**Background**

Harbour engineers, tank inspectors and university field groups need to look at walls, intakes and moorings without sending a diver. They want an open-frame underwater ROV: a small tethered vehicle with thrusters, a camera and lights, which one person can carry to the water and lower by hand.

**Goals**

- Work down to 50 m in fresh water and in the sea; enclosures to IP68.
- Move along all three axes and turn about all three, holding its attitude beside a wall.
- Push with 60 N ahead and sideways, and 35 N up and down.
- Show a live picture from 40 degrees below level to 40 degrees above.
- Do 30 minutes of slow inspection on one charge.
- Rise by itself if the power fails.
- Let the user reach battery and fuses with hand tools, and change a thruster without cutting a cable.

**Constraints**

- It passes through an opening 450 mm wide and 180 mm high, and is no longer than 550 mm.
- Ready to dive, it weighs no more than 6.5 kg.
- It runs on a four-cell 14.8 V lithium pack, with a rated load of 820 W. The pack charges with the enclosure shut. A switch outside cuts every drive.
- Data runs over the buyer's two-wire tether, whose plug must bear no pull.
- It will bump flat walls at up to 1 m/s.
- About 20 are built a year. This is a middle-priced product: cost matters, but less than getting the vehicle back.
- The maker is a small marine-equipment firm with machining, sheet work, printing and assembly of its own. Moulders, foundries, extruders, platers, electronics assemblers and the usual stockists are within reach.

The designer's answer:

**What depth, thrust and floating ask**

50 m of water is 5 bar. Air trapped in a closed hull can also push its ends outward, so they must be held both ways. To rise without power, the vehicle must displace more litres than it weighs in kilograms. Every gram therefore counts.

**Design decisions**

1. **Eight thrusters.** Four level and two upright ones would give heave and roll but leave pitch free. Four upright ones control all three.
   - The level four stand at 45 degrees, so all of them work in surge and in sway. 60 N needs 60 / (4 × cos 45°) = 21 N each; I size them for 25 N.
   - Separate pairs for ahead and sideways would need 30 N each, with half of them idle.
   - The upright four give 11 N each.

2. **One clear hull that provides the float.** An acrylic tube, 115 × 105 × 300 mm, carries battery, camera and controllers behind a dome.
   - An aluminium tube with a 3 mm wall would weigh about 0.86 kg against 0.60 kg. Those 260 g would need some 0.3 litre of foam.
   - At 5 bar the hoop stress is 0.5 × 57.5 / 4 = 7.2 MPa where the ends are bored to 107 mm.
   - Even as an endless tube it buckles only at E/4(1−ν²) × (t/r)³ = 3,000/3.5 × (5/55)³ = 0.64 MPa.
   - The price is that acrylic holds heat in (decision 7).

3. **Ends that cannot be blown out.** Each aluminium flange has two radial O-rings of 3.5 mm cord in a gland 2.8 mm deep, a 20% squeeze.
   - A relief valve opens at 0.2 bar, so the outward push is 0.02 × π × 53.5² = 180 N.
   - At the bow, a lip in the clamp overlaps the flange's collar by 1.4 mm. At the stern, two M4 screws take 90 N each through lugs.

4. **The hull opens astern and stays clamped.** Lifting the hull out would mean undoing clamps and lamps for every battery change.
   - Instead, the two lock screws move to tapped holes in the lugs and jack the stern out with its tray.
   - The flange reaches down to 67 − 58.7 = 8.3 mm above the floor, below the plate's top at 11 mm. The plate's keel slot is therefore open astern, and a yoke bridges it from below. The yoke also carries the eye to which the tether is lashed.

5. **Flooded direct-drive corner thrusters.** A sealed motor needs a shaft seal, which wears. Here the water cools the windings and lubricates two polymer sleeves.
   - The propeller takes about 0.3 N m at 3,000 rpm, or 94 W. The motor gives 0.3 N m rated and 0.36 peak, so there is no reserve at the rating. The torque must be measured, and the propeller's pitch cut if it takes more.
   - When the water leaves at the tail, thrust bears on a washer of 10 × 5.3 mm: 25 / 56 = 0.45 MPa. In reverse, a collar on the shaft takes it.
   - The 76 mm propeller runs 1 mm inside its duct.
   - The shaft stands 50 mm above the duct's foot. That gives 1.25 N m, or about 52 N if the farthest M3 screw carries it alone.

6. **Bought motors for lift.** The propeller takes up to 0.07 N m; the motor is rated at 0.08. Its two ball bearings come with it; their life in sea water isn't shown and needs an endurance test. Seven side slots lie level with the blades, so thrust must be proved with them open.

7. **Power and its heat.** Rated current is 4 × 9 + 4 × 4 A for the motors, 1.6 A for the lamps and just over 1 A for the electronics. That is about 55 A, or 820 W.
   - Each motor has a 30 A controller and its own fuse; the battery connector is rated at 90 A.
   - The outside switch works high-side transistors, so it carries no motor current.
   - The controllers' 15 W pass through an aluminium rack, bulkhead and flange to the water. At an estimated 2 K/W this heat alone puts them 30 K above it.

8. **Camera and lamps.** A servo tilts the camera ±45 degrees. It lifts about 0.03 kg × 9.81 × 20 mm = 6 N mm, against 100 N mm rated. Two 10 W lamps sit 64 mm to each side, in their own housings, with the metal heads in the water.

9. **A flat plate as the frame.** One 4 mm sheet carries everything and puts the hull low between the thrusters. Acetal rails tie each fore lift duct to the aft one.

10. **Trim by discs.** Eight tapped seats take up to two steel discs each. Sea water adds 5.69 × 0.025 = 0.14 kg of lift. Twelve more discs, each 11.7 g in water, cancel it.

**Making twenty a year**

- Plate, yoke and lugs: 5052 sheet, laser cut, drilled or tapped, anodised. Flat outlines need no bending tools.
- Ducts, motor bases, propellers, clamps and lamp bridge: PA12, printed from powder. Eighty ducts a year do not repay a mould. Screws go into heat-set inserts or form their own thread.
- Lift ducts: ASA, printed solid so that they take in no water.
- Flanges, caps and lamp bodies: 6061-T6, turned so that the sealing diameters are round, then milled for holes.
- Tube and dome: cast acrylic, machined and polished.
- Rails: milled acetal. Tray, shelf and bow bulkhead: laser-cut ABS.
- Bought: stators, magnets, sleeves, lift motors, controllers, battery, computer, camera, servo, LEDs, penetrators, switch, valve, seals and fasteners.

**Cables that let the stern out**

Corner motors have 6 mm cables; lift motors and lamps have 4.5 mm. All ten end in the stern cap, which has four more ports for switch, vent, depth sensor and tether. Service loops under releasable ties let the stern draw out about 345 mm. Each motor core ends in a 3.6 mm bullet connector, which passes the 10.2 mm port, so a thruster comes off uncut.

**Assembly**

1. Build rotors, motors and ducts; fit inserts and felt liners.
2. Screw feet, yoke and saddles to the plate. Set the lift ducts in it, screw the rails to plate and ducts, and add the corner thrusters.
3. Fit dome and bow flange to the tube, lay it in the saddles and close the clamps.
4. Mount the lamps on their bridge, screw it to the fore clamp, plug the lamps in and close their caps.
5. Build the tray on the stern flange, plug in the motor leads with the stern cap drawn back, and close the cap. Slide the stern in with the vent open, and fit the lock screws.
6. Test with a vacuum, tie the cables, float and trim.

**Check against the brief**

- Opening and length: met, 388 × 148 mm against 450 × 180, and 481 mm against 550.
- Mass: met by estimate, 5.3 kg before cables, about 5.7 kg with them and under 5.9 kg with the discs for the sea, against 6.5 kg.
- Depth and IP68: to be tested. The stern cap's 4 mm floor sees 0.75 × 0.5 × 46.5² / 4² = 51 MPa at its rim, against a yield of about 240 MPa, and its ports raise the stress locally.
- 60 N ahead and sideways: to be tested. The sum is 71 N, but two thrusters always run in reverse; they must still give 17.4 N each.
- 35 N up and down: 44 N by calculation; to be tested both ways.
- All six motions: met in layout. Buoyancy acts only about 5.6 mm above the weight, so the lift thrusters must hold the attitude; beside a wall, that is to be tested.
- Picture range: the tilt is met, ±45 degrees, but a clear view 40 degrees down is missed: from atan(56/68) = 39.5 degrees down the plate's front bar crosses the middle of the picture. The bar must be reshaped to clear it.
- 30 minutes: to be tested. 5 Ah allows 10 A on average only if drained fully, and the vehicle surfaces before that; full power lasts 5.5 minutes.
- Rising without power: not yet assured at 50 m in warm water. The margin is only some 25 g. Fresh water at 25 °C takes 5.7 × 0.003 = 17 g of it, and the tube's squeeze at 50 m about 3.1 litres × 0.3% = 9 g, so nothing is left. The vehicle must shed weight, and each one must be tested.
- 14.8 V pack, 820 W, outside switch: met.
- Charging shut: met, through the tether socket's second pair.
- Tether: met, with a two-wire interface and a lashing eye.
- Battery and fuses: the battery is met with hand tools, though ties and tether come off first. The fuses aren't in the model yet; their holders must be placed on the power board within reach.
- Thruster change without cutting: met.
- Wall bumps: to be tested. Head-on, a flat wall meets the fore ducts first, 29 mm ahead of the dome; from the side it meets the printed nose cones. Astern it meets the aft ducts, but the cable loops end less than 1 mm short of them and may be touched, so they must be drawn further in. A bolt or stub that sticks out at dome height meets bare acrylic. That stays open: I must ask the buyer whether a guard may cross the view.
- The power board may reach about 68 °C in 25 °C water; to be measured.
- Cost: not costed; parts and hours must be priced before release.

design.py (build123d, millimetres) builds the pieces and their assembly, and ends with product, the parts list, where each made piece names the folder of its shop programs. Its other words: bodies: what moves as one, the first standing still; joins: how the copies of a body hold; joints: a tree, each at 0 in the pose drawn; cables: drawn only; order: each copy with the way it comes from, and how far; show: about six seconds of the product at work; in_place: wound, tied or threaded where it sits; yearly: how many are made in a year; spec: the ratings, loads, sizes and flows of such a product; drives: what moves each axis; balances: it walks, flies, swims or balances; tolerances: datums, sizes and fits that matter, by piece. Part 1 of 4:

FILE: design.py
"""Open-frame underwater ROV with four vectored and four lift thrusters. Bow toward -y, port toward +x."""
import math

from build123d import *


# ---------------------------------------------------------------- sizes
CLEAR = {2: 2.4, 2.5: 2.9, 3: 3.4, 4: 4.5}  # clearance holes
PITCH = {2: 0.4, 2.5: 0.45, 3: 0.5, 4: 0.7, 10: 1.5}
PILOT = {2.2: 1.7, 2.9: 2.3, 3: 2.4}  # holes for thread-forming screws
INSERT_D, INSERT_L, BIG_INSERT = 4, 5, (5, 8)  # heat-set inserts M3 x 5 and M4 x 8
EDGE = 0.5  # lead-in chamfer
SIDES = (1, -1)
CORNERS = ((1, -1), (-1, -1), (1, 1), (-1, 1))  # port fore, starboard fore, port aft, starboard aft

# Base plate
FOOT_H, FOOT_D, FOOT_X, FOOT_FORE = 7, 14, 71, -184
FOOT_AFT = 177
PLATE_T = 4
PLATE_BREAK = 0.4  # the outline and windows are chamfered on both faces, for hands and cables
DECK_Z = FOOT_H + PLATE_T
WAIST_X, ARM_R, LOBE_R, NECK_Y = 108, 25, 43, 186
BOW_Y, BUMPER_R, BUMPER_W, BUMPER_INNER_R = 226, 120, 9, 85
BOW_WINDOW_X, BOW_WINDOW_Y = 55, 173
HULL_WINDOW, KEEL_SLOT = (96, 250), (60, 335)  # under the hull; the slot runs out astern, so that the stern flange draws out through it
SCREW_WAY_W, SCREW_WAY_DEPTH = 8, 1.5  # the dome ring's lowest screw backs out through a channel
SIDE_WINDOW, SIDE_WINDOW_X = (30, 104), 72
FORE_TIE, AFT_TIE, TIE_BAND = (60, -120, 6.2, 10.5), (52.6, 170, 19.6, 14.3), (2.5, 1)  # x, y, width and height of the loop
RAIL_TIE = (97.25, 42, 21.5, 10)
WAIST_TIE, COIL_TIE = ((42.8, 81.5), 24, (12, 17.5, 21.3)), (107, 172, 6.4, 23)  # they hold the cables' service loops down; the first by its span in x, its y and its heights
TETHER_EYE, TETHER_TAB = (228, 6), 18  # the tether is lashed here, so that its plug bears no pull
YOKE, YOKE_SCREW = (82, 19), (35.5, 4.5)  # the yoke bridges the keel slot from below
YOKE_Y = NECK_Y - YOKE[1] / 2
TRIM_AT, TRIM_D, TRIM_T = ((85, 155), (66, 62)), 38, 1.5  # eight tapped seats for up to two discs each, which with their screw stay 1.8 above the floor
ARM_WINDOW = ((111, 153), (141, 143), (140, 168), (118, 182))

# Hull
HULL_Z, TUBE_D, TUBE_WALL, TUBE_L = 67, 115, 5, 300
TUBE_R, TUBE_BORE_R = TUBE_D / 2, TUBE_D / 2 - TUBE_WALL
SEAT_R, SEAT_L, TUBE_LEAD = 53.5, 23, (2, 0.9)  # each end of the cast tube is bored true for its seals
LIP_T, SPIGOT_L, SPIGOT_R, SPIGOT_RELIEF = 8, 22, SEAT_R - 0.15, (52.3, 3)
FLANGE_COLLAR, FLANGE_NECK_R = (58.7, 3.5), 57  # radius and width of the collar that the fore clamp hooks behind
KEY_R, KEY_D = 60, 6  # a notch in the collar keeps the hull upright
PRY_ANGLES, PRY_SLOT, PRY_R = (60, 120, 240, 300), (12, 1.5), 54  # a blade twisted in these slots lifts the bow flange out of the tube at an overhaul
FLANGE_MOUTH_R, FLANGE_BORE_R, FLANGE_STEP, FLANGE_RELIEF = 45, 43.7, 11, (49, 4.5)
FLANGE_RECESS = (50.8, -3)  # radius and start of the wider hollow under the collar, clear of the seal grooves
SEAL_BORE, SEAL_CORD, SEAL_ROOT_R, SEAL_GROOVE_W, SEAL_AT = 101, 3.5, SEAT_R - 2.8, 4.2, (7, 15)  # fitted with silicone grease
FACE_BORE, FACE_CORD, FACE_GROOVE = 94, 2, (2.7, 1.5)  # groove width and depth
BOLT_R, COVER_R, COVER_T = 54, 58, 6
BOLT_ANGLES = range(30, 360, 60)
MOUNT_R, MOUNT_DEPTH, ROD_ANGLES, STAY_ANGLES = 46.7, 7.5, (15, 165, 220, 320), (70, 110)
MOUNT_BOSS_R, MOUNT_FILLET, HEAT_PAD = 3.5, 3.5, (-7, 12)  # the inner ring stays only round the screws and behind the rack
DOME_R, DOME_WALL, DOME_SKIRT, DOME_RIM_R, DOME_RIM_T = 47.5, 4.5, 6, 51, 3.5
RING_MOUTH_R, RING_SEAT_R = DOME_R + 0.8, DOME_RIM_R + 0.2
HULL_END = TUBE_L / 2 + LIP_T
CUP_R, CUP_BORE_R, CUP_RISE, CUP_FLOOR = 48.5, 46.5, 32, 4  # the stern cap's air balances the dome's
CUP_TOP = COVER_T + CUP_RISE
CUP_MOUTH_L, CUP_SKIRT = 3, (FLANGE_NECK_R + 0.1, 58.5, 1.5)  # the mouth is the flange's, 1.65 inside the seal groove; the skirt (radii, length) centres the cap on the flange
PORT_D, PORT_RINGS = 10.2, ((34.5, 10, 18), (14.5, 4, 45))  # M10 penetrators: radius, count, first angle
GLAND_D, GLAND_H, GLAND_L, GLAND_SEAL = 17, 11, 13, (11, 1.5)

# Clamps
CLAMP_W, CLAMP_R, CLAMP_TOP, CLAMP_FLAT = 30, 63, 67, 24
CLAMP_PLAY, CLAMP_END_PLAY = 0.3, 0.5  # round the flange's collar, and along the hull
CLAMP_BORE_R, CLAMP_LIP_R, CLAMP_LIP_W = FLANGE_COLLAR[0] + CLAMP_PLAY, FLANGE_NECK_R + CLAMP_PLAY, LIP_T - FLANGE_COLLAR[1] - 2 * CLAMP_END_PLAY
CLAMP_Y = HULL_END - CLAMP_END_PLAY - CLAMP_W / 2
LINER_T, LINER_Z, LINER_ARC = 2, (-14, 6), 176  # felt, squeezed to 1.5, takes up the cast tube's scatter
EAR_X, EAR_T, EAR_SCREW_X, CLAMP_PITCH, EAR_FILLET = 72.5, 7.5, 68, 20, 1.5
SADDLE_EAR_T, SADDLE_BASE_X, SADDLE_SCREW = 10, 42, (37, 9)
BRIDGE_SCREW_X = 20.5
LUG_T, LUG_W, LUG_ANGLE, LUG_EAR = 4, 9.6, 30, (-22, 1)  # two lugs on the stern cap, each under two of its screws
LOCK_AT, JACK_AT, LOCK_L = (66, -16), (66, -6), 20  # in each lug: the M4 screw that holds the stern in, and the tapped hole in which it jacks the stern out
HORN_Z = HULL_END + COVER_T - CLAMP_Y  # the stern saddle's horns reach aft to the lugs

# Corner thrusters: z runs along the shaft from the duct's inlet toward the tail, y is up
THRUST_AT, THRUST_ANGLE, PAD_T, PAD_D = (139, 196), 45, 3, 47
DUCT_FOOT, DUCT_FOOT_Z, FOOT_CIRCLE = 50, 28, 19
THRUST_Z = DECK_Z + PAD_T + DUCT_FOOT
DUCT_L, DUCT_R, BAND_R, BOSS_R, THROAT_R = 45, 46.5, 47.7, 48.7, 39
HUB_R, PROP_R, BLADES = 20, 38, 3
STRUT_T, STRUT_END_W, STRUT_END_R, STRUT_END_Z, STRUT_SCREW_Z = 4, 8, 43.5, (1.5, 12), 6.5
STRUT_ANGLES, VANE_ANGLES, VANE_T = (0, 90, 180, 270), (45, 135, 225, 315), 2.4
BASE_FRONT, BASE_WEB, BASE_BACK, HUB_WALL = -18, -8, -5, 2.4
NOSE_TIP, NOSE_SCREW_X, NOSE_SEAT, NOSE_POCKET = -43, 14, -24, 6.6
TAIL_RING, TAIL_FLOOR, TAIL_JOINT, TAIL_TIP, TAIL_JOINT_R = 30, 40, 44, 69, 18.6
NOTCH_Z, NOTCH_W, CABLE_ANGLES = -13.5, 7, (225, 315)
VENT_ANGLES, VENT_W, VENT_END, SLIT_ANGLES, SLIT_W, SLIT_END = (79, 101), 3, -12, (66, 79, 101, 114), 1.4, -22.5
HUB_SEAM_Z, HUB_SEAM = -11, (0.6, 0.3)
PHASE_R, PHASE_SLOT = 10, (6.8, 3)  # way for the three phase leads
STEM_D, STEM_PLAY, STEM_Z, SLEEVE_D, SLEEVE_L, SLEEVE_RIM = 11, 0.3, (-10, 17), 7, 4, (11, 1)
STEM_KEY, THRUST_WASHER = (1.4, 0.6), (10, 5.3, 1)  # the key clocks the stator to its lead slots; the washer is ISO 7089 M5
STATOR_D, STATOR_L, STATOR_TEETH, POLES, MAGNET_T = 28, 14, 9, 12, 1.5
TOOTH_W, STATOR_YOKE, COIL_TURNS, COIL_WIRE = 2.5, 1.8, 23, 0.56
SHAFT_D, SHAFT_Z, SHAFT_FLAT, SHAFT_PLAY, SHAFT_PRESS = 5, (-17, 25.9), 0.5, 0.05, 0.025
ROTOR_D, ROTOR_BORE, RING_Z, DISC_Z, ROTOR_BOSS_D = 36, 32.4, (-1, 24.5), (21, 26), THRUST_WASHER[0]
RING_NECK_D, RING_STEP_Z = 34, STATOR_L - RING_Z[0]  # the ring is thick only behind the magnets, where it carries their flux
MAGNET_ARC, CAGE_T, CAGE_FINGER = 22, 1.2, (1.8, 9)  # the cage spaces the magnets and stops them level with the stator
ROTOR_NOSE = STEM_Z[1] + SLEEVE_RIM[1] + 0.1 + THRUST_WASHER[2]
ROTOR_SCREW_R, ROTOR_VENT_D, PRESS, BOND = 10, 4, 0.04, 0.05
SHAFT_HEAD_D, SHAFT_HEAD_Z = 7, 24.8
COLLAR_D, COLLAR_L = 11, 5
COLLAR_Z = STEM_Z[0] - SLEEVE_RIM[1] - 0.1 - COLLAR_L
PROP_Z = (-2.5, 29)  # its rim runs 1.2 clear of the struts
PROP_SECTIONS = ((13, 25, 38, 3.2, 15), (22, 33, 28, 2.6, 17), (30, 35, 21, 2.2, 19), (38.5, 22, 17, 1.8, 20.5))  # radius, chord, pitch angle, thickness, z

# Lift thrusters and rails: z from the plate's top face
LIFT_AT, LIFT_D, LIFT_BORE, LIFT_H = (100, 104), 72, 64, 68
LIFT_SPIGOT = (67.6, 3)
LIFT_HUB_D, LIFT_HUB_H, LIFT_HUB_BORE, LIFT_HUB_TOP = 36, 18, 30, 6
LIFT_STRUTS, LIFT_STRUT = (90, 210, 330), (3, 14)
LIFT_SLOTS, LIFT_SLOT, LIFT_SLOT_Z = (-48, -2, 44, 90, 136, 182, 228), (8, 21), 29
LIFT_SLOT_CHAMFER, LIFT_PAD_BLEND, LIFT_ROUNDS = 1, 8, (1.2, 2.5)
LIFT_TUCK, LIFT_TUCK_ARC = (1.2, 10), 316  # the wall curves in toward the plate, all round but for its pad
MOTOR_D, MOTOR_CROSS, MOTOR_BASE, MOTOR_L, MOTOR_SHAFT, MOTOR_SHAFT_L = 28, (19, 16), 5, 25, 4, 44
MOTOR_SEATS, BEARING, CLIP_Z = (-4, -20), (4, 9, 4), 0.1
LIFT_PROP_R, LIFT_PROP_HUB = 31, (16, 12)
LIFT_SECTIONS = ((5, 10, 32, 2.4, 6), (13, 10, 20.5, 1.9, 6), (22, 8.5, 13.5, 1.4, 6), (31.5, 5.5, 9.5, 1, 6))  # elliptic
RAIL_L, RAIL_H, RAIL_W, RAIL_BAR, RAIL_POST, RAIL_CORNER = 112, 62, 15, 6, 6, 3.2  # round inside corners
RAIL_HOLES, RAIL_SCREW_Z, RAIL_BEVEL = (-32.5, 0, 32.5), (13, 33), 0.8

# Lamps: z runs forward from the head's rear shoulder
LAMP_X, LAMP_RISE, LAMP_Y = 64, 58.5, -161.5
LAMP_D, HEAD_L, BEZEL_L, WINDOW_T, LAMP_BORE = 45, 15, 4.9, 3, 27.4
FIN_GROOVES, FIN_GROOVE = (2.5, 6, 9.5), (1.2, 1.2)
LAMP_SCREW_R, LAMP_SCREW_ANGLES, LAMP_THREAD_DEPTH = 19.4, (20, 110, 200, 290), 5
SHOULDER_D, SHOULDER_HOLE, SHOULDER_HEAD, SHOULDER_THREAD = 3, 3.2, (5, 2), 4  # the window's M2 shoulder screws seat on the lamp head
WINDOW_PLAY = 0.1  # the shoulders are this much longer than bezel and window; the two face seals take it up
SHOULDER_L = BEZEL_L + WINDOW_PLAY + WINDOW_T
WINDOW_Z = HEAD_L + SHOULDER_L - WINDOW_T
LAMP_SEAL, LAMP_GROOVE = (30, 1.5), (2.1, 1.1)
NECK_D, NECK_PITCH, NECK_L, NECK_ROOT, NECK_GROOVE, NECK_SEAT, NECK_SEAL = 28, 1, 10, 26.4, (1.8, 4.6), 29.6, (26, 2)
SEAL_LEAD, SPIGOT_PLAY = (1.7, 0.6), 0.15  # 20 degree lead-in, its mouth wider than the O-ring
LED_FLOOR, LED_SIDE, LED_T, DRIVER_FLOOR, DRIVER_ROOM, LED_WIRE = 12.5, 16, 1.5, 7, 23, (9.8, 3)
LED_PAD, DRIVER_PLUG, DRIVER_PLUG_Y = 6.7, (6, 3.6, 5), -5.6
BARREL_D, BARREL_L, BARREL_BORE, BARREL_RELIEF = 38, 21, NECK_D - NECK_PITCH, (28.6, 11.5, 14.5)
CAP_D, CAP_L, CAP_SCREW_R, CAP_THREAD_DEPTH = 39.5, 11, 16.5, 6
CAP_SPIGOT, CAP_ROOT, CAP_GROOVE, CAP_ROOM, CAP_SEAL = 6.4, 23.8, (2.2, 5), (20, 1), (23, 2)
REFLECTOR, REFLECTOR_RELIEF = (27.1, 25.6, 11.2), (7.3, 10.5, 2.2)  # its underside clears the LED's solder joints
LED_WASHER, LED_WASHER_GAP = (14, 11, 1), 0.8  # soft and insulating, squeezed by the reflector
HOLDER_D, HOLDER_W, BRIDGE_T, BRIDGE_FLAT = 43, 16.5, 3.5, 25
HOLDER_SCREW_DROP, HOLDER_EAR, HOLDER_SLIT, APRON_T, APRON_RECESS = 25, 5, 2, 3.5, 1.5

# Tray and electronics
SHEET_T, BULKHEAD_R, TRAY_Z, TRAY_W, TAB_X = 3, TUBE_BORE_R - 1.2, 61, 94, 42
ROD_AF, ROD_L, ROD_STUD, ROD_THREAD, ROD_RELIEF = 5, 245, 8, 8, (1.15, 2)
TRAY_AFT = TUBE_L / 2 - SPIGOT_L - SHEET_T
TRAY_FORE = TRAY_AFT - ROD_L
TRAY_NOTCH, STERN_WINDOW, PROBE_R = (76, 109), (71, 78), BULKHEAD_R - 4
RIB_X, RIB_H, RIB_TAB, RIB_TAB_Y = 42, 10, 12, 80
TRAY_MID = (TRAY_FORE + TRAY_AFT) / 2
STANDOFF_H, PILLAR_H, PCB_T = 8, 18, 1.6
PCB_Z = TRAY_Z + STANDOFF_H
PCB_TOP = PCB_Z + PCB_T
PI_Y, PI_SIZE = -75, (56, 85)
PI_HOLES = [(s * 24.5, PI_Y - 39 + k * 58) for s in SIDES for k in (0, 1)]  # Raspberry Pi pattern, 49 x 58
SHELF_Z, SHELF_T, PILOT_SIZE, PILOT_PAD = PCB_TOP + PILLAR_H, 2, (44, 84, 12), 2
USB_X, USB_Z, USB, USB_PLUG = (1, 19), (5.5, 13.5), (12, 4.5, 9), (15, 12, 11.5)  # USB type A: the shell, and an angled plug's body
RJ45_X, RJ45_Z, RJ45, RJ45_PLUG = -18, 8.5, (11.7, 8, 14), (14, 14, 11)  # 8P8C, likewise
POWER_Y, POWER_SIZE = 24, (84, 76)
POWER_HOLES = [(x, POWER_Y + y) for x, y in ((37.5, -34), (37.5, 34), (-37.5, -34), (-37.5, 34))]
LINK_Y, LINK_SIZE = 88, (40, 30)
LINK_HOLES = [(s * 16.5, LINK_Y + t * 11.5) for s in SIDES for t in SIDES]
BATTERY_Y, BATTERY = -35, (43, 138, 32)
BATTERY_PAD, STRAP_Y, STRAP_W, STRAP_T = (38, 134, 3), (-72, 6), 16, 1.2
STOP, STOP_WALL, STOP_RIB, STOP_SCREW = (36, 12, 24), 2.5, 8, (14, 4)  # a stop at each end of the battery
STOP_PAD, STOP_GAP = (36, 5, 20), 3.5  # foam on its face, squeezed by the battery
RACK_Y, RACK_Z, RACK, RACK_FLOOR = 82, TRAY_Z + 2, (96, 32, 10), 2
CHEEK_X, CHEEK_CORNER, RACK_SCREW_X, RACK_THREAD = 36.5, 2.2, 40.5, 8.5  # the rack's two cheeks carry its heat to the stern bulkhead
PRONG_X, PRONG_Y = (7, 31), (23, 33)  # two prongs of the rack's floor end in lands under the power board's MOSFETs
GAP_PAD_T, PRONG_GAP = 2, 1.5  # a heat-conducting pad is squeezed between each land and the board
ESC, ESC_PLAY, ESC_PITCH = (5, 32, 17), 0.2, 8
MOTOR_PLUG, MOTOR_PLUG_Z = (3.6, 16), (-5.5, 0, 5.5)  # three bullet connectors for each motor; they pass through port and nut
ESC_X = [s * slot * ESC_PITCH for slot in (2, 3, 4, 1) for s in SIDES]  # fore corner, aft corner, fore lift and aft lift motors
XT30_X = [x - math.copysign(ESC_PITCH / 2, x) for x in ESC_X]
XT30_Y, XT30_H, XT30_PITCH = 56, 14, 5
XT90, XT90_NOSE, XT90_PITCH, XT90_Z = (21, 10.4), (18.6, 8, 8), 11, 108
XT90_FLANGE, XT90_SCREW_X, XT90_BACK, XT90_GRIP = (36, 12, 3), 14, 12, 19
POST_Y, POST_HEAD, POST_W, POST_FOOT, POST_SCREW_Y = 73, (38, 15, 7), 8, 3, (85, 94)
POST_CHIN, GUSSET_W, GUSSET_FLAT, GUSSET_HEEL, POST_WELL = 1.5, 10.4, 8, 8, 6.2  # the gusset runs past both screws, which lie in wells
LAMP_PLUG_AT, LAMP_PLUG_H = (25, 5), 19
SIGNAL_X, SIGNAL_Y, SIGNAL_H = 37.5, (0, 13, 44), 10  # to port: computer, flight controller, main switch; to starboard: charger, battery sense, tether interface
SWITCH_PLUG, CHARGER_PLUG, SENSE_PLUG = (4.5, 5.9, 8), (6.4, 7.5, 9.7), (3.5, 6, 5.6)  # JST PH 2, XA 2 and ZH 3: none fits another's socket or the 5 V outlets' XH 3
FEED_Y, FEED_HOLE = (17, 28), 3.8  # the battery leads' pads, plus and minus
TRAY_WAYS = [(-32.5, -22, 14, 15), (-35, 64, 9, 6), (0, LINK_Y, 22, 28)]  # x, y, width, length of cable and air ways
TILT_Y, TILT_RANGE = -158, 45
CRADLE, CRADLE_FRONT, CRADLE_T, CAMERA_BACK, CAMERA_PITCH, CAMERA_SIDE = (43, 40), -25, 2.5, -15, 28, 32
SERVO_X, SERVO_Y, SERVO_H, SERVO_LUGS, SERVO_LUG_X = (-8, 14), (-6, 17), 12, (-8.5, 19.5), (8, 10)
HORN_X, HORN_D, HORN_SCREW = (16.5, 19), (8, 16), 5.5
BRACKET_BACK = TRAY_FORE - SHEET_T - TILT_Y
BRACKET_T, BRACKET_SCREW = 7, (1, 12.5)
BOW_WAYS = [(-14, 7, 9), (-4, 32, 9), (24, 16, 22), (-22, -20, 22), (22, -20, 22)]  # x, z, diameter

UP = (Align.CENTER, Align.CENTER, Align.MIN)
DOWN = (Align.CENTER, Align.CENTER, Align.MAX)


# ---------------------------------------------------------------- helpers
def polar(radius, angle):
    return radius * math.cos(math.radians(angle)), radius * math.sin(math.radians(angle))


def around(radius, angles, z=0):
    return [(*polar(radius, a), z) for a in angles]


def four(x, y):
    return [(sx * x, sy * y) for sx, sy in CORNERS]


def tangent(point, centre, radius, side):
    """Where a line from the point touches the circle."""
    dx, dy = point[0] - centre[0], point[1] - centre[1]
    x, y = polar(radius, math.degrees(math.atan2(dy, dx) + side * math.acos(radius / math.hypot(dx, dy))))
    return centre[0] + x, centre[1] + y


def outline(points, plane=Plane.XZ):
    """A closed sketch through the points; a list among them is a smooth curve through its own."""
    with BuildSketch(plane) as sketch:
        with BuildLine():
            runs = [p if isinstance(p, list) else [p] for p in points]
            for run, following in zip(runs, runs[1:] + runs[:1]):
                if len(run) > 1:
                    Spline(*run)
                if run[-1] != following[0]:
                    Line(run[-1], following[0])
        make_face()
    return sketch.sketch


def radial(angle):
    """The plane through the z axis at that angle; its x is the radius and its y is z."""
    return Plane((0, 0, 0), x_dir=(*polar(1, angle), 0), z_dir=(*polar(1, angle - 90), 0))


def outward(radius, angle, z):
    """A place on a cylinder, its z pointing outward and its y along the cylinder."""
    return Plane((*polar(radius, angle), z), x_dir=(*polar(1, angle + 90), 0), z_dir=(*polar(1, angle), 0)).location


def rod(d, z0, z1, at=((0, 0),), mode=Mode.ADD):
    with Locations(*[(p[0], p[1], min(z0, z1)) for p in at]):
        Cylinder(d / 2, abs(z1 - z0), align=UP, mode=mode)


def bore(d, z0, z1, at=((0, 0),)):
    rod(d, z0, z1, at, Mode.SUBTRACT)


def block(x, y, z, mode=Mode.ADD):
    with Locations((min(x), min(y), min(z))):
        Box(abs(x[1] - x[0]), abs(y[1] - y[0]), abs(z[1] - z[0]), align=Align.MIN, mode=mode)


def sink(places, d, depth):
    """Flat-bottomed holes, each against its place's z."""
    with Locations(*places):
        Cylinder(d / 2, depth, align=DOWN, mode=Mode.SUBTRACT)


def drilled(d, depth):
    """A tapped blind hole from z = 0 down: the thread, then the tap drill's run-out."""
    core, end = (d - PITCH[d]) / 2, depth + 2 * PITCH[d]
    with BuildPart(mode=Mode.PRIVATE) as hole:
        revolve(outline([(0, 0), (d / 2, 0), (d / 2, -depth), (core, -depth), (core, -end), (0, -end - 0.6 * core)]), Axis.Z)
    return hole.part


def tap(places, d, depth):
    hole = drilled(d, depth)
    with Locations(*places):
        add(hole, mode=Mode.SUBTRACT)


def face_groove(ring, groove, z):
    """The section of a face groove for an O-ring (bore, cord), sunk below z."""
    r, (width, depth) = sum(ring) / 2, groove
    return outline([(r - width / 2, z), (r - width / 2, z - depth), (r + width / 2, z - depth), (r + width / 2, z)])


def ring_groove(root, z0, z1):
    """Cuts a groove round the outside, down to the root radius."""
    revolve(outline([(root, z0), (2 * root, z0), (2 * root, z1), (root, z1)]), Axis.Z, mode=Mode.SUBTRACT)


def blade(sections, reach, elliptic=False):
    """One propeller blade along x, lofted through its sections and trimmed to the tip's circle."""
    with BuildPart(mode=Mode.PRIVATE) as part:
        for radius, chord, angle, thickness, z in sections:
            with BuildSketch(Plane.YZ.offset(radius)):
                with Locations((0, z)):
                    if elliptic:
                        Ellipse(chord / 2, thickness / 2, rotation=angle)
                    else:
                        SlotOverall(chord, thickness, rotation=angle)
        loft()
        Cylinder(reach, 100, mode=Mode.INTERSECT)
    return part.part


# ---------------------------------------------------------------- frame
THRUST_HOLES = [(sx * (THRUST_AT[0] + x), sy * (THRUST_AT[1] + y)) for sx, sy in CORNERS for x, y, _ in around(FOOT_CIRCLE / 2, range(THRUST_ANGLE, 360, 90))]
SADDLE_HOLES = [p for s in SIDES for p in four(SADDLE_SCREW[0], CLAMP_Y + s * SADDLE_SCREW[1])]
FEET = [(s * FOOT_X, y) for y in (FOOT_FORE, FOOT_AFT) for s in SIDES]
TIE_HOLES = [(s * x + t * (w + TIE_BAND[1]) / 2, y) for x, y, w, _ in (FORE_TIE, AFT_TIE, COIL_TIE) for s in SIDES for t in SIDES]
PLATE_RAIL_HOLES = [(s * LIFT_AT[0], y) for s in SIDES for y in RAIL_HOLES]
YOKE_HOLES = [(x, YOKE_Y + y) for x, y in four(*YOKE_SCREW)]
TRIM_SEATS = [p for seat in TRIM_AT for p in four(*seat)]


def make_plate_blank():
    with BuildPart() as part:
        with BuildSketch() as plan:
            with BuildSketch(mode=Mode.PRIVATE) as arm:
                reach = math.dist(LIFT_AT, THRUST_AT)
                way = math.degrees(math.atan2(THRUST_AT[1] - LIFT_AT[1], THRUST_AT[0] - LIFT_AT[0]))
                spread = math.degrees(math.acos((LOBE_R - ARM_R) / reach))
                touch = lambda c, r, s: (Vector(c) + Vector(polar(r, way + s * spread)))
                Polygon(touch(LIFT_AT, LOBE_R, -1), touch(THRUST_AT, ARM_R, -1), touch(THRUST_AT, ARM_R, 1), touch(LIFT_AT, LOBE_R, 1), align=None)
                with Locations(LIFT_AT):
                    Circle(LOBE_R)
                with Locations(THRUST_AT):
                    Circle(ARM_R)
            add(arm.sketch)
            mirror(about=Plane.YZ)
            mirror(about=Plane.XZ)
            Rectangle(2 * WAIST_X, 2 * NECK_Y)
            with Locations((0, BUMPER_R - BOW_Y)):
                bumper = Circle(BUMPER_R, mode=Mode.PRIVATE)
            with Locations((0, -NECK_Y)):
                add((bumper & Rectangle(2 * WAIST_X, BUMPER_R, align=(Align.CENTER, Align.MAX), mode=Mode.PRIVATE)).moved(Pos(0, NECK_Y)))
            fillet([v for v in plan.vertices() if abs(abs(v.X) - WAIST_X) < 0.01 and abs(v.Y) < LIFT_AT[1]], 25)
            fillet([v for v in plan.vertices() if abs(abs(v.Y) - NECK_Y) < 0.01], 12)
            with BuildSketch(mode=Mode.SUBTRACT) as bow:
                with Locations((0, BUMPER_INNER_R + BUMPER_W - BOW_Y)):
                    Circle(BUMPER_INNER_R)
                with Locations((0, -BOW_WINDOW_Y)):
                    Rectangle(2 * BOW_WINDOW_X, BUMPER_R, align=(Align.CENTER, Align.MAX), mode=Mode.INTERSECT)
                fillet(bow.vertices().group_by(Axis.Y)[0], 10)
                fillet(bow.vertices().group_by(Axis.Y)[-1], 2)
            with BuildSketch(mode=Mode.SUBTRACT) as middle:
                Rectangle(*HULL_WINDOW)
                with Locations((0, 0), (0, NECK_Y)):
                    Rectangle(*KEEL_SLOT)
                fillet(middle.vertices(), 3)
            fillet([v for v in plan.vertices() if abs(v.Y - NECK_Y) < 0.01 and abs(v.X) < KEEL_SLOT[0]], 2)
            with Locations((SIDE_WINDOW_X, 0), (-SIDE_WINDOW_X, 0)):
                RectangleRounded(*SIDE_WINDOW, 12, mode=Mode.SUBTRACT)
            with BuildSketch(mode=Mode.SUBTRACT) as lightening:
                Polygon(*ARM_WINDOW, align=None)
                fillet(lightening.vertices(), 8)
                mirror(about=Plane.YZ)
                mirror(about=Plane.XZ)
            with Locations(*four(*LIFT_AT)):
                Circle(LIFT_SPIGOT[0] / 2 + 0.3, mode=Mode.SUBTRACT)
            with Locations(*THRUST_HOLES, *SADDLE_HOLES, *PLATE_RAIL_HOLES, *FEET, *TIE_HOLES, *YOKE_HOLES):
                Circle(CLEAR[3] / 2, mode=Mode.SUBTRACT)
        extrude(amount=PLATE_T)
    return part.part


def plate_rims(face):
    """The outline of one face of the plate, then its windows and duct seats."""
    return [face.outer_wire(), *[wire for wire in face.inner_wires() if wire.length > math.pi * CLEAR[4]]]


def make_base_plate():
    with BuildPart() as part:
        add(make_plate_blank())
        chamfer([edge for face in part.faces().filter_by(Axis.Z) for rim in plate_rims(face) for edge in rim.edges()], PLATE_BREAK)
        block((-SCREW_WAY_W / 2, SCREW_WAY_W / 2), (-BOW_WINDOW_Y - 1, 1 - KEEL_SLOT[1] / 2), (PLATE_T - SCREW_WAY_DEPTH, PLATE_T), Mode.SUBTRACT)
        bore(4, 0, PLATE_T, TRIM_SEATS)
    return part.part


def make_yoke_blank():
    with BuildPart() as part:
        with BuildSketch() as plan:
            with Locations((0, YOKE_Y)):
                RectangleRounded(*YOKE, 3)
            SlotCenterPoint((0, (NECK_Y + TETHER_EYE[0]) / 2), (0, TETHER_EYE[0]), TETHER_TAB)
            fillet([v for v in plan.vertices() if abs(v.Y - NECK_Y) < 0.01 and abs(v.X) < TETHER_TAB], 8)
            with Locations((0, TETHER_EYE[0])):
                Circle(TETHER_EYE[1] / 2, mode=Mode.SUBTRACT)
        extrude(amount=PLATE_T)
    return part.part


def make_tether_yoke():
    """It ties the plate's two sides together under the stern flange's way out, and carries the tether's eye"""
    with BuildPart() as part:
        add(make_yoke_blank())
        bore(3, 0, PLATE_T, YOKE_HOLES)
    return part.part


def make_trim_weight():
    with BuildPart() as part:
        rod(TRIM_D, 0, TRIM_T)
        bore(CLEAR[4], 0, TRIM_T)
    return part.part


def make_foot():
    r = FOOT_D / 2
    with BuildPart() as part:
        revolve(outline([(1.5, 0), (r - 1, 0), (r, 1), (r, FOOT_H), (1.5, FOOT_H)]), Axis.Z)
    return part.part


def make_side_rail():
    """Lies along x and stands along y."""
    with BuildPart() as part:
        with BuildSketch():
            with Locations((0, RAIL_H / 2)):
                RectangleRounded(RAIL_L, RAIL_H, 1)
                RectangleRounded(RAIL_L - 2 * RAIL_POST, RAIL_H - 2 * RAIL_BAR, RAIL_CORNER, mode=Mode.SUBTRACT)
        extrude(amount=RAIL_W / 2, both=True)
        chamfer([edge for face in part.faces().filter_by(Axis.Z) for edge in face.outer_wire().edges()], RAIL_BEVEL)
        sink([Pos(x, y, 0) * Rot(X=turn) for x in RAIL_HOLES for y, turn in ((0, 90), (RAIL_H, -90))], 3, RAIL_BAR)
        sink([Pos(s * RAIL_L / 2, y, 0) * Rot(Y=s * 90) for s in SIDES for y in RAIL_SCREW_Z], CLEAR[3], RAIL_POST)
    return part.part


CLAMP_CORNER = (CLAMP_FLAT, CLAMP_TOP)
CLAMP_TOUCH = tangent(CLAMP_CORNER, (0, 0), CLAMP_R, -1)
EAR_HOLES = four(EAR_SCREW_X, CLAMP_PITCH / 2)
BRIDGE_HOLES = four(BRIDGE_SCREW_X, CLAMP_PITCH / 2)


def clamp_crown():
    """The clamp cap's outside: a ring with a flat top on two slopes."""
    with BuildSketch() as sketch:
        Circle(CLAMP_R)
        Polygon(CLAMP_TOUCH, CLAMP_CORNER, (-CLAMP_FLAT, CLAMP_TOP), (-CLAMP_TOUCH[0], CLAMP_TOUCH[1]), align=None)
    return sketch.sketch


def clamp_half(outside, ear, up, mouth):
    """The upper or lower half of a clamp, z toward the hull's end. At the bow its mouth is a lip that hooks behind the flange's collar; at the stern it lets the collar pass."""
    with BuildPart() as part:
        with BuildSketch() as plan:
            add(outside)
            Rectangle(2 * EAR_X, 2 * ear)
            Rectangle(2 * EAR_X, CLAMP_TOP, align=(Align.CENTER, Align.MIN if up else Align.MAX), mode=Mode.INTERSECT)
            fillet([v for v in plan.vertices() if abs(abs(v.Y) - ear) < 0.01 and abs(v.X) < CLAMP_R], EAR_FILLET)
            Circle(mouth, mode=Mode.SUBTRACT)
        extrude(amount=CLAMP_W / 2, both=True)
        if mouth < CLAMP_BORE_R:
            bore(2 * CLAMP_BORE_R, -CLAMP_W / 2, CLAMP_W / 2 - CLAMP_LIP_W)
    return part.part


def make_clamp_cap(mouth=CLAMP_BORE_R):
    """About the hull's axis, y up. Its ears close on the saddle's, so the screws squeeze the liner and bend nothing."""
    with BuildPart() as part:
        add(clamp_half(clamp_crown(), EAR_T, True, mouth))
        sink([Pos(x, EAR_T, z) * Rot(X=-90) for x, z in EAR_HOLES], CLEAR[4], EAR_T)
    return part.part


def make_fore_clamp_cap():
    with BuildPart() as part:
        add(make_clamp_cap(CLAMP_LIP_R))
        sink([Pos(x, CLAMP_TOP, z) * Rot(X=-90) for x, z in BRIDGE_HOLES], BIG_INSERT[0], BIG_INSERT[1] + 1)
    return part.part


def make_saddle(mouth=CLAMP_LIP_R):
    """About the hull's axis, y up. Its shoulders stand on the plate and its ring dips into the slot."""
    drop, lip = HULL_Z - DECK_Z, CLAMP_W / 2 - CLAMP_LIP_W
    with BuildSketch() as outside:
        Circle(CLAMP_R)
        Rectangle(2 * SADDLE_BASE_X, 2 * drop)
    with BuildPart() as part:
        add(clamp_half(outside.sketch, SADDLE_EAR_T, False, mouth))
        rod(KEY_D - 2 * CLAMP_PLAY, lip - FLANGE_COLLAR[1], lip, [(0, -KEY_R)])
        ears = [Pos(x, 0, z) * Rot(X=-90) for x, z in EAR_HOLES]
        sink(ears, BIG_INSERT[0], BIG_INSERT[1])
        sink(ears, CLEAR[4], SADDLE_EAR_T)
        sink([Pos(x, -drop, z) * Rot(X=90) for x, z in four(*SADDLE_SCREW)], INSERT_D, INSERT_L + 1.5)
    return part.part


def make_stern_saddle():
    """A saddle without a lip; under each ear a horn takes one of the screws that hold the stern in"""
    with BuildPart() as part:
        add(make_saddle(CLAMP_BORE_R))
        with BuildSketch():
            Rectangle(2 * EAR_X, -LUG_EAR[0], align=(Align.CENTER, Align.MAX))
            Circle(CLAMP_BORE_R + 1, mode=Mode.SUBTRACT)
        extrude(amount=HORN_Z)
        ears = [Pos(x, 0, z) * Rot(X=-90) for x, z in EAR_HOLES if z > 0]
        locks = [Pos(s * LOCK_AT[0], LOCK_AT[1], HORN_Z) for s in SIDES]
        sink(ears + locks, *BIG_INSERT)
        sink(ears, CLEAR[4], SADDLE_EAR_T)
        sink(locks, CLEAR[4], HORN_Z)
    return part.part


def make_clamp_liner():
    """As it lies in a cap, before the tube presses it."""
    (z0, z1), r = LINER_Z, CLAMP_BORE_R
    with BuildPart() as part:
        revolve(outline([(r - LINER_T, z0), (r, z0), (r, z1), (r - LINER_T, z1)], radial(90 - LINER_ARC / 2)), Axis.Z, LINER_ARC)
    return part.part


# ---------------------------------------------------------------- hull
def tube_seat(s):
    """The bore at one end, from the mouth inward."""
    (long, deep), end = TUBE_LEAD, TUBE_L / 2
    return [(SEAT_R + deep, s * end), (SEAT_R, s * (end - long)), (SEAT_R, s * (end - SEAT_L)), (TUBE_BORE_R, s * (end - SEAT_L - long))]


def make_tube():
    with BuildPart() as part:
        revolve(outline([(TUBE_R, -TUBE_L / 2), (TUBE_R, TUBE_L / 2), *tube_seat(1), *reversed(tube_seat(-1))]), Axis.Z)
    return part.part


def flange_opening():
    """The spigot's inside, between its screw bosses and the two pads that take the rack's heat."""
    wall, (low, high) = FLANGE_RELIEF[0] - 0.1, HEAT_PAD
    with BuildSketch() as plan:
        Circle(wall)
        with Locations(*around(MOUNT_R, ROD_ANGLES + STAY_ANGLES)):
            Circle(MOUNT_BOSS_R, mode=Mode.SUBTRACT)
        with Locations((0, low)):
            Rectangle(2 * TUBE_R, high - low, align=(Align.CENTER, Align.MIN), mode=Mode.SUBTRACT)
        Circle(FLANGE_BORE_R)
        fillet([v for v in plan.vertices() if abs(math.hypot(v.X, v.Y) - wall) < 0.01], MOUNT_FILLET)
    return plan.sketch


def make_flange():
    """z = 0 at the tube's end; the spigot with its two seal grooves points to -z."""
    collar, width = FLANGE_COLLAR
    with BuildPart() as part:
        revolve(outline([(FLANGE_BORE_R, -SPIGOT_L), (SPIGOT_R - 0.8, -SPIGOT_L), (SPIGOT_R, 2 - SPIGOT_L), (SPIGOT_R, 0), (collar, 0), (collar, width), (FLANGE_NECK_R, width), (FLANGE_NECK_R, LIP_T - EDGE),
                         (FLANGE_NECK_R - EDGE, LIP_T), (FLANGE_MOUTH_R, LIP_T), (FLANGE_MOUTH_R, FLANGE_RELIEF[1]), FLANGE_RELIEF, (FLANGE_RELIEF[0], -FLANGE_STEP), (FLANGE_BORE_R, -FLANGE_STEP)]), Axis.Z)
        bore(2 * FLANGE_RECESS[0], FLANGE_RECESS[1], FLANGE_RELIEF[1])
        for z in SEAL_AT:
            ring_groove(SEAL_ROOT_R, -z - SEAL_GROOVE_W / 2, -z + SEAL_GROOVE_W / 2)
        ring_groove(SPIGOT_RELIEF[0], -SPIGOT_RELIEF[1], 0)
        extrude(Pos(Z=-SPIGOT_L) * flange_opening(), SPIGOT_L - FLANGE_STEP, mode=Mode.SUBTRACT)
        revolve(face_groove((FACE_BORE, FACE_CORD), FACE_GROOVE, LIP_T), Axis.Z, mode=Mode.SUBTRACT)
        with BuildSketch():
            for angle in PRY_ANGLES:
                with Locations(polar(PRY_R + KEY_D, angle)):
                    RectangleRounded(2 * KEY_D, PRY_SLOT[0], KEY_D / 2, rotation=angle)
        extrude(amount=PRY_SLOT[1], mode=Mode.SUBTRACT)
        bore(KEY_D, 0, width, [(0, -KEY_R)])
        bore(3, 0, LIP_T, around(BOLT_R, BOLT_ANGLES))
        tap([Pos(*p) * Rot(X=180) for p in around(MOUNT_R, ROD_ANGLES + STAY_ANGLES, -SPIGOT_L)], 3, MOUNT_DEPTH)
    return part.part


def make_dome():
    """Both faces are cut about one centre, so that the camera looks through an even wall."""
    inner = DOME_R - DOME_WALL
    with BuildPart() as part:
        with BuildSketch(Plane.XZ):
            with BuildLine():
                Polyline((inner, DOME_SKIRT), (inner, EDGE), (inner + EDGE, 0), (DOME_RIM_R, 0), (DOME_RIM_R, DOME_RIM_T), (DOME_R, DOME_RIM_T), (DOME_R, DOME_SKIRT))
                CenterArc((0, DOME_SKIRT), DOME_R, 0, 90)
                Line((0, DOME_SKIRT + DOME_R), (0, DOME_SKIRT + inner))
                CenterArc((0, DOME_SKIRT), inner, 0, 90)
            make_face()
        revolve(axis=Axis.Z)
    return part.part


def make_dome_ring():
    seat, mouth = RING_SEAT_R, RING_MOUTH_R
    with BuildPart() as part:
        revolve(outline([(seat, 0), (COVER_R, 0), (COVER_R, COVER_T - EDGE), (COVER_R - EDGE, COVER_T), (mouth, COVER_T), (mouth, DOME_RIM_T + EDGE), (mouth + EDGE, DOME_RIM_T), (seat, DOME_RIM_T)]), Axis.Z)
        bore(CLEAR[3], 0, COVER_T, around(BOLT_R, BOLT_ANGLES))
    return part.part


PORTS = [polar(radius, first + k * 360 / count) for radius, count, first in PORT_RINGS for k in range(count)]


def make_stern_cap():
    """z = 0 is its seal face. The cup is hollowed wider behind its mouth."""
    (pilot, rim, skirt), floor = CUP_SKIRT, CUP_TOP - CUP_FLOOR
    with BuildPart() as part:
        revolve(outline([(0, floor), (CUP_BORE_R, floor), (CUP_BORE_R, CUP_MOUTH_L), (FLANGE_MOUTH_R, CUP_MOUTH_L), (FLANGE_MOUTH_R, 0), (pilot, 0), (pilot, EDGE - skirt), (pilot + EDGE, -skirt),
                         (rim, -skirt), (rim, COVER_T - EDGE), (rim - EDGE, COVER_T), (CUP_R, COVER_T), (CUP_R, CUP_TOP - 1), (CUP_R - 1, CUP_TOP), (0, CUP_TOP)]), Axis.Z)
        bore(CLEAR[3], 0, COVER_T, around(BOLT_R, BOLT_ANGLES))
        bore(PORT_D, 0, CUP_TOP, PORTS)
    return part.part


def make_lug_blank():
    low, high = LUG_EAR
    with BuildPart() as part:
        with BuildSketch() as plan:
            with Locations((EAR_X, low)):
                RectangleRounded(EAR_X - FLANGE_MOUTH_R, high - low, 5, align=(Align.MAX, Align.MIN))
            Circle(BOLT_R, mode=Mode.SUBTRACT)
            SlotArc(Edge.make_circle(BOLT_R, start_angle=-LUG_ANGLE, end_angle=LUG_ANGLE), LUG_W)
            fillet([v for v in plan.vertices() if v.X < CLAMP_R and min(abs(v.Y - low), abs(v.Y - high)) < 0.01], 3)
            with Locations(*around(BOLT_R, (LUG_ANGLE, -LUG_ANGLE))):
                Circle(CLEAR[3] / 2, mode=Mode.SUBTRACT)
            with Locations(LOCK_AT):
                Circle(CLEAR[4] / 2 + CLAMP_PLAY, mode=Mode.SUBTRACT)
        extrude(amount=LUG_T)
    return part.part


def make_stern_lug():
    """About the hull's axis, y up; the other side's is the same piece turned over"""
    with BuildPart() as part:
        add(make_lug_blank())
        bore(4, 0, LUG_T, [JACK_AT])
    return part.part


# ---------------------------------------------------------------- corner thruster
FOOT_HOLES = [(x, z) for x, z, _ in around(FOOT_CIRCLE / 2, range(0, 360, 90))]
STRUT_SCREW_L = 12


def make_thruster_pad():
    with BuildPart() as part:
        with BuildSketch():
            Circle(PAD_D / 2)
            with Locations((0, DUCT_L - DUCT_FOOT_Z)):
                Rectangle(PAD_D, PAD_D, align=(Align.CENTER, Align.MIN), mode=Mode.SUBTRACT)
            with Locations(*FOOT_HOLES):
                Circle(CLEAR[3] / 2, mode=Mode.SUBTRACT)
        extrude(amount=PAD_T)
    return part.part


def make_duct():
    """The nozzle with its foot, and the four vanes that carry the tail ring."""
    with BuildPart() as part:
        revolve(outline([[(BAND_R, 3), (47, 0.8), (45.3, 0), (42.3, 2), (39.8, 7), (THROAT_R, 13)], [(THROAT_R, 31), (39.8, 37), (42, 42), (45, DUCT_L)], (DUCT_R - 0.4, DUCT_L), (DUCT_R, DUCT_L - 0.8),
                         (DUCT_R, DUCT_L - 2.6), (DUCT_R - 0.4, DUCT_L - 3), [(DUCT_R - 0.2, 22), (46.7, 18), (47.4, 15), (BAND_R, 12)]]), Axis.Z)
        for angle in STRUT_ANGLES:
            extrude(outline([(45, 1.5), (BAND_R - 0.6, 1.5), (BOSS_R, 3), (BOSS_R, 11), (45.5, 21), (45, 21)], radial(angle)), 5, both=True)
        with BuildSketch(Plane.XZ.offset(DUCT_FOOT)) as foot:
            with Locations(*[(x, DUCT_FOOT_Z + z) for x, z in FOOT_HOLES]):
                Circle(5)
            with Locations((0, DUCT_FOOT_Z)):
                Circle(12)
        extrude(amount=DUCT_FOOT - 44, dir=(0, 1, 0))
        revolve(outline([(HUB_R - HUB_WALL, TAIL_RING), [(HUB_R, TAIL_RING), (19.8, 36), (TAIL_JOINT_R, TAIL_JOINT)], (0, TAIL_JOINT), (0, TAIL_FLOOR), (HUB_R - HUB_WALL - 1, TAIL_FLOOR)]), Axis.Z)
        for angle in VANE_ANGLES:
            extrude(outline([(18.2, TAIL_RING + 1), (THROAT_R + 1, TAIL_RING + 3), (44.5, TAIL_JOINT - 0.6), (18.2, TAIL_JOINT - 0.6)], radial(angle)), VANE_T / 2, both=True)
        for angle in STRUT_ANGLES:
            extrude(outline([(THROAT_R - 1, -1), (STRUT_END_R, -1), (STRUT_END_R, STRUT_END_Z[1]), (THROAT_R - 1, STRUT_END_Z[1])], radial(angle)), STRUT_END_W / 2 + 0.2, both=True, mode=Mode.SUBTRACT)
        with Locations(*[outward(BOSS_R, a, STRUT_SCREW_Z) for a in STRUT_ANGLES]):
            CounterSinkHole(CLEAR[3] / 2, 3, BOSS_R - THROAT_R, 90)
        sink([Pos(x, -DUCT_FOOT, DUCT_FOOT_Z + z) * Rot(X=90) for x, z in FOOT_HOLES], INSERT_D, INSERT_L + 1)
        bore(CLEAR[3], TAIL_FLOOR, TAIL_JOINT)
        bore(10.4, TAIL_JOINT - 1.5, TAIL_JOINT)
        bore(3, TAIL_FLOOR, TAIL_JOINT, around(11, (90, 270)))
    return part.part


def make_tail_cone():
    with BuildPart() as part:
        revolve(outline([(0, TAIL_JOINT - 1.3), (4.6, TAIL_JOINT - 1.3), (5, TAIL_JOINT - 0.9), (5, TAIL_JOINT), (5, 60), [(6.5, 60), (12.2, 52.5), (TAIL_JOINT_R - HUB_WALL, TAIL_JOINT)],
                         [(TAIL_JOINT_R, TAIL_JOINT), (15.3, 52), (9.6, 60.5), (2.2, TAIL_TIP - 0.9)], (1, TAIL_TIP - 0.2), (0, TAIL_TIP)]), Axis.Z)
        bore(PILOT[2.9], TAIL_JOINT - 2, TAIL_JOINT + 11)
    return part.part


def hub_slots(angles, width, end):
    """Cuts slots in the hub's wall, from the nose cone's joint to z = end."""
    inner = HUB_R - HUB_WALL - 2
    for angle in angles:
        extrude(outline([(inner, BASE_FRONT), (HUB_R + 1, BASE_FRONT), (HUB_R + 1, end), (inner, end)], radial(angle)), width / 2, both=True, mode=Mode.SUBTRACT)

def make_motor_base():
    """Hub, bearing stem and four swept struts."""
    inner, stem, (front, back) = HUB_R - HUB_WALL, (STEM_D - STEM_PLAY) / 2, STEM_Z
    with BuildPart() as part:
        revolve(outline([(0, front), (6.5, front), (6.5, BASE_WEB), (inner, BASE_WEB), (inner, BASE_FRONT), (HUB_R, BASE_FRONT), (HUB_R, BASE_BACK), (7, BASE_BACK), (7, 0), (stem, 0),
                         (stem, back - EDGE), (stem - EDGE, back), (0, back)]), Axis.Z)
        ring_groove(HUB_R - HUB_SEAM[1], HUB_SEAM_Z, HUB_SEAM_Z + HUB_SEAM[0])
        block((stem - 1, STEM_D / 2 + STEM_KEY[1]), (-STEM_KEY[0] / 2, STEM_KEY[0] / 2), (0, STATOR_L))
        with BuildPart(mode=Mode.PRIVATE) as strut:
            for radius, z0, z1 in ((inner + 0.8, BASE_FRONT + 0.5, BASE_BACK - 0.3), (THROAT_R + 1, STRUT_END_Z[0] + 0.3, STRUT_END_Z[1] - 0.5)):
                with BuildSketch(Plane.YZ.offset(radius)):
                    with Locations((0, (z0 + z1) / 2)):
                        SlotOverall(z1 - z0, STRUT_T, rotation=90)
            loft()
            extrude(outline([(THROAT_R + 0.2, STRUT_END_Z[1]), (THROAT_R + 0.2, 3.5), (42.5, STRUT_END_Z[0]), (STRUT_END_R, STRUT_END_Z[0]), (STRUT_END_R, STRUT_END_Z[1])]), STRUT_END_W / 2, both=True)
            with Locations(outward(STRUT_END_R, 0, STRUT_SCREW_Z)):
                Cylinder(3, 8.6, align=DOWN)
            sink([outward(STRUT_END_R, 0, STRUT_SCREW_Z)], PILOT[3], 7.4)
        with PolarLocations(0, len(STRUT_ANGLES)):
            add(strut.part)
        screws = [(s * NOSE_SCREW_X, 0) for s in SIDES]
        rod(8, BASE_FRONT, BASE_WEB, screws)
        bore(PILOT[2.9], BASE_FRONT, BASE_WEB - 1, screws)
        hub_slots(CABLE_ANGLES, NOTCH_W, BASE_WEB - 1)
        hub_slots(VENT_ANGLES, VENT_W, VENT_END)
        with BuildSketch(Plane.XY.offset(BASE_WEB)):
            for angle in CABLE_ANGLES:
                with Locations(polar(PHASE_R, angle)):
                    SlotOverall(*PHASE_SLOT, rotation=angle + 90)
        extrude(amount=BASE_BACK - BASE_WEB, mode=Mode.SUBTRACT)
        bore(SLEEVE_D, front, back)
    return part.part


def make_nose_cone():
    inner, screws = HUB_R - HUB_WALL, [(s * NOSE_SCREW_X, 0) for s in SIDES]
    with BuildPart() as part:
        revolve(outline([[(HUB_R, BASE_FRONT), (19.2, -25), (15.8, -33), (9, -40), (2, NOSE_TIP + 0.2)], (0, NOSE_TIP), [(0, NOSE_TIP + HUB_WALL), (8, -37.7), (13.8, -31.7), (16.9, -24.5), (inner, BASE_FRONT)]]), Axis.Z)
        pockets = [(s * (NOSE_SCREW_X + NOSE_POCKET / 2), 0) for s in SIDES]
        with BuildPart():
            with BuildSketch(Plane.XY.offset(BASE_FRONT)):
                with Locations(*pockets):
                    SlotCenterToCenter(NOSE_POCKET, NOSE_POCKET + 2.6)
            extrude(amount=NOSE_TIP - BASE_FRONT)
            revolve(outline([(0, BASE_FRONT), [(19, BASE_FRONT), (18.2, -25), (15, -32.5), (8.5, -39)], (0, -39)]), Axis.Z, mode=Mode.INTERSECT)
        with BuildSketch(Plane.XY.offset(NOSE_SEAT)):
            with Locations(*pockets):
                SlotCenterToCenter(NOSE_POCKET, NOSE_POCKET)
        extrude(amount=NOSE_TIP - NOSE_SEAT, mode=Mode.SUBTRACT)
        bore(CLEAR[3], BASE_FRONT, NOSE_SEAT, screws)
        hub_slots(SLIT_ANGLES, SLIT_W, SLIT_END)
    return part.part


def make_propeller_right():
    with BuildPart() as part:
        rod(2 * HUB_R, *PROP_Z)
        one = blade(PROP_SECTIONS, PROP_R)
        with PolarLocations(0, BLADES):
            add(one)
        room = ROTOR_D / 2 + 0.25
        revolve(outline([(0, PROP_Z[0]), (room + EDGE, PROP_Z[0]), (room, PROP_Z[0] + EDGE), (room, DISC_Z[1]), (0, DISC_Z[1])]), Axis.Z, mode=Mode.SUBTRACT)
        bore(CLEAR[3], DISC_Z[1], PROP_Z[1], around(ROTOR_SCREW_R, (0, 180)))
        bore(ROTOR_VENT_D, DISC_Z[1], PROP_Z[1], around(ROTOR_SCREW_R, (90, 270)))
    return part.part


def make_propeller_left():
    with BuildPart() as part:
        add(mirror(make_propeller_right(), Plane.XZ, mode=Mode.PRIVATE))
    return part.part


def make_rotor_base():
    seat = (ROTOR_BORE - BOND) / 2
    with BuildPart() as part:
        revolve(outline([(0, ROTOR_NOSE), (ROTOR_BOSS_D / 2, ROTOR_NOSE), (ROTOR_BOSS_D / 2, DISC_Z[0]), (seat - EDGE, DISC_Z[0]), (seat, DISC_Z[0] + EDGE), (seat, RING_Z[1]), (RING_NECK_D / 2, RING_Z[1]), (RING_NECK_D / 2, DISC_Z[1]), (0, DISC_Z[1])]), Axis.Z)
        bore(SHAFT_D - SHAFT_PRESS, ROTOR_NOSE, DISC_Z[1])
        bore(SHAFT_HEAD_D + 0.5, SHAFT_HEAD_Z, DISC_Z[1])
        bore(3, *DISC_Z, around(ROTOR_SCREW_R, (0, 180)))
        bore(ROTOR_VENT_D, *DISC_Z, around(ROTOR_SCREW_R, (90, 270)))
    return part.part


def make_rotor_ring():
    with BuildPart() as part:
        rod(ROTOR_D, RING_Z[0], RING_STEP_Z)
        rod(RING_NECK_D, RING_STEP_Z, RING_Z[1])
        bore(ROTOR_BORE, *RING_Z)
    return part.part


def make_shaft():
    """Its head takes the thrust toward the tail, and is shut in by the propeller."""
    (front, back), r, journal = SHAFT_Z, SHAFT_D / 2, (SHAFT_D - SHAFT_PLAY) / 2
    with BuildPart() as part:
        revolve(outline([(0, front), (journal - 0.3, front), (journal, front + 0.3), (journal, ROTOR_NOSE - 0.3), (r, ROTOR_NOSE), (r, SHAFT_HEAD_Z), (SHAFT_HEAD_D / 2, SHAFT_HEAD_Z), (SHAFT_HEAD_D / 2, back), (0, back)]), Axis.Z)
        block((r - SHAFT_FLAT, r), (-r, r), (front, COLLAR_Z + COLLAR_L - 0.5), Mode.SUBTRACT)
    return part.part


def make_collar():
    with BuildPart() as part:
        rod(COLLAR_D, 0, COLLAR_L)
        bore(SHAFT_D, 0, COLLAR_L)
        sink([outward(COLLAR_D / 2, 0, COLLAR_L / 2)], 3, COLLAR_D / 2)
    return part.part


def wound_core(d, hole, length, teeth, tooth=2, yoke=1.5):
    """Laminated teeth with their coils, from z = 0 up."""
    with BuildPart(mode=Mode.PRIVATE) as core:
        with BuildSketch():
            Circle(d / 2)
            Circle(d / 2 - 1, mode=Mode.SUBTRACT)
            with PolarLocations(d / 2, teeth, 180 / teeth):
                Rectangle(4, 1.6, mode=Mode.SUBTRACT)
            Circle(hole / 2 + yoke)
            with PolarLocations(d / 4, teeth):
                Rectangle(d / 2 - 1, tooth)
        extrude(amount=length)
        with Locations((0, 0, length / 2)), PolarLocations((d + hole + 1.2) / 4, teeth):
            Box((d - hole) / 2 - 3.2, 40 / teeth + tooth - 2, length + 3)
        bore(hole, 0, length)
    return core.part


def make_stator():
    """The keyway lies under a slot, so that each tooth keeps its whole root."""
    with BuildPart() as part:
        add(wound_core(STATOR_D, STEM_D, STATOR_L, STATOR_TEETH, TOOTH_W, STATOR_YOKE), rotation=(0, 0, 180 / STATOR_TEETH))
        half = (STEM_KEY[0] + STEM_PLAY) / 2
        block((0, STEM_D / 2 + STEM_KEY[1] + STEM_PLAY), (-half, half), (0, STATOR_L), Mode.SUBTRACT)
    return part.part


def make_magnet():
    r = ROTOR_BORE / 2 - 0.05
    with BuildPart() as part:
        revolve(outline([(r - MAGNET_T, 0), (r, 0), (r, STATOR_L), (r - MAGNET_T, STATOR_L)]), Axis.Z, MAGNET_ARC)
    return part.part


def make_magnet_cage():
    """A ring against the rotor's disc, with a finger between each two magnets."""
    r, (width, length) = ROTOR_BORE / 2 - 0.2, CAGE_FINGER
    with BuildPart() as part:
        rod(2 * r, STATOR_L - length, DISC_Z[0])
        bore(2 * (r - CAGE_T), STATOR_L - length, DISC_Z[0])
        with BuildSketch(Plane.XY.offset(STATOR_L)):
            Circle(r + 1)
            with PolarLocations(r, POLES, (MAGNET_ARC + 360 / POLES) / 2):
                Rectangle(4 * CAGE_T, width, mode=Mode.SUBTRACT)
        extrude(amount=-length, mode=Mode.SUBTRACT)
    return part.part


def make_sleeve():
    with BuildPart() as part:
        rod(SLEEVE_RIM[0], 0, SLEEVE_RIM[1])
        rod(SLEEVE_D + PRESS, -SLEEVE_L, 0)
        bore(SHAFT_D, -SLEEVE_L, SLEEVE_RIM[1])
    return part.part


# ---------------------------------------------------------------- lift thruster
MOTOR_HOLES = around(MOTOR_CROSS[0] / 2, (45, 225)) + around(MOTOR_CROSS[1] / 2, (135, 315))  # the 2212 motor's 19 x 16 cross
MOTOR_FACE = LIFT_H - LIFT_HUB_TOP
MOTOR_SCREW_SEAT = MOTOR_FACE + 2.5
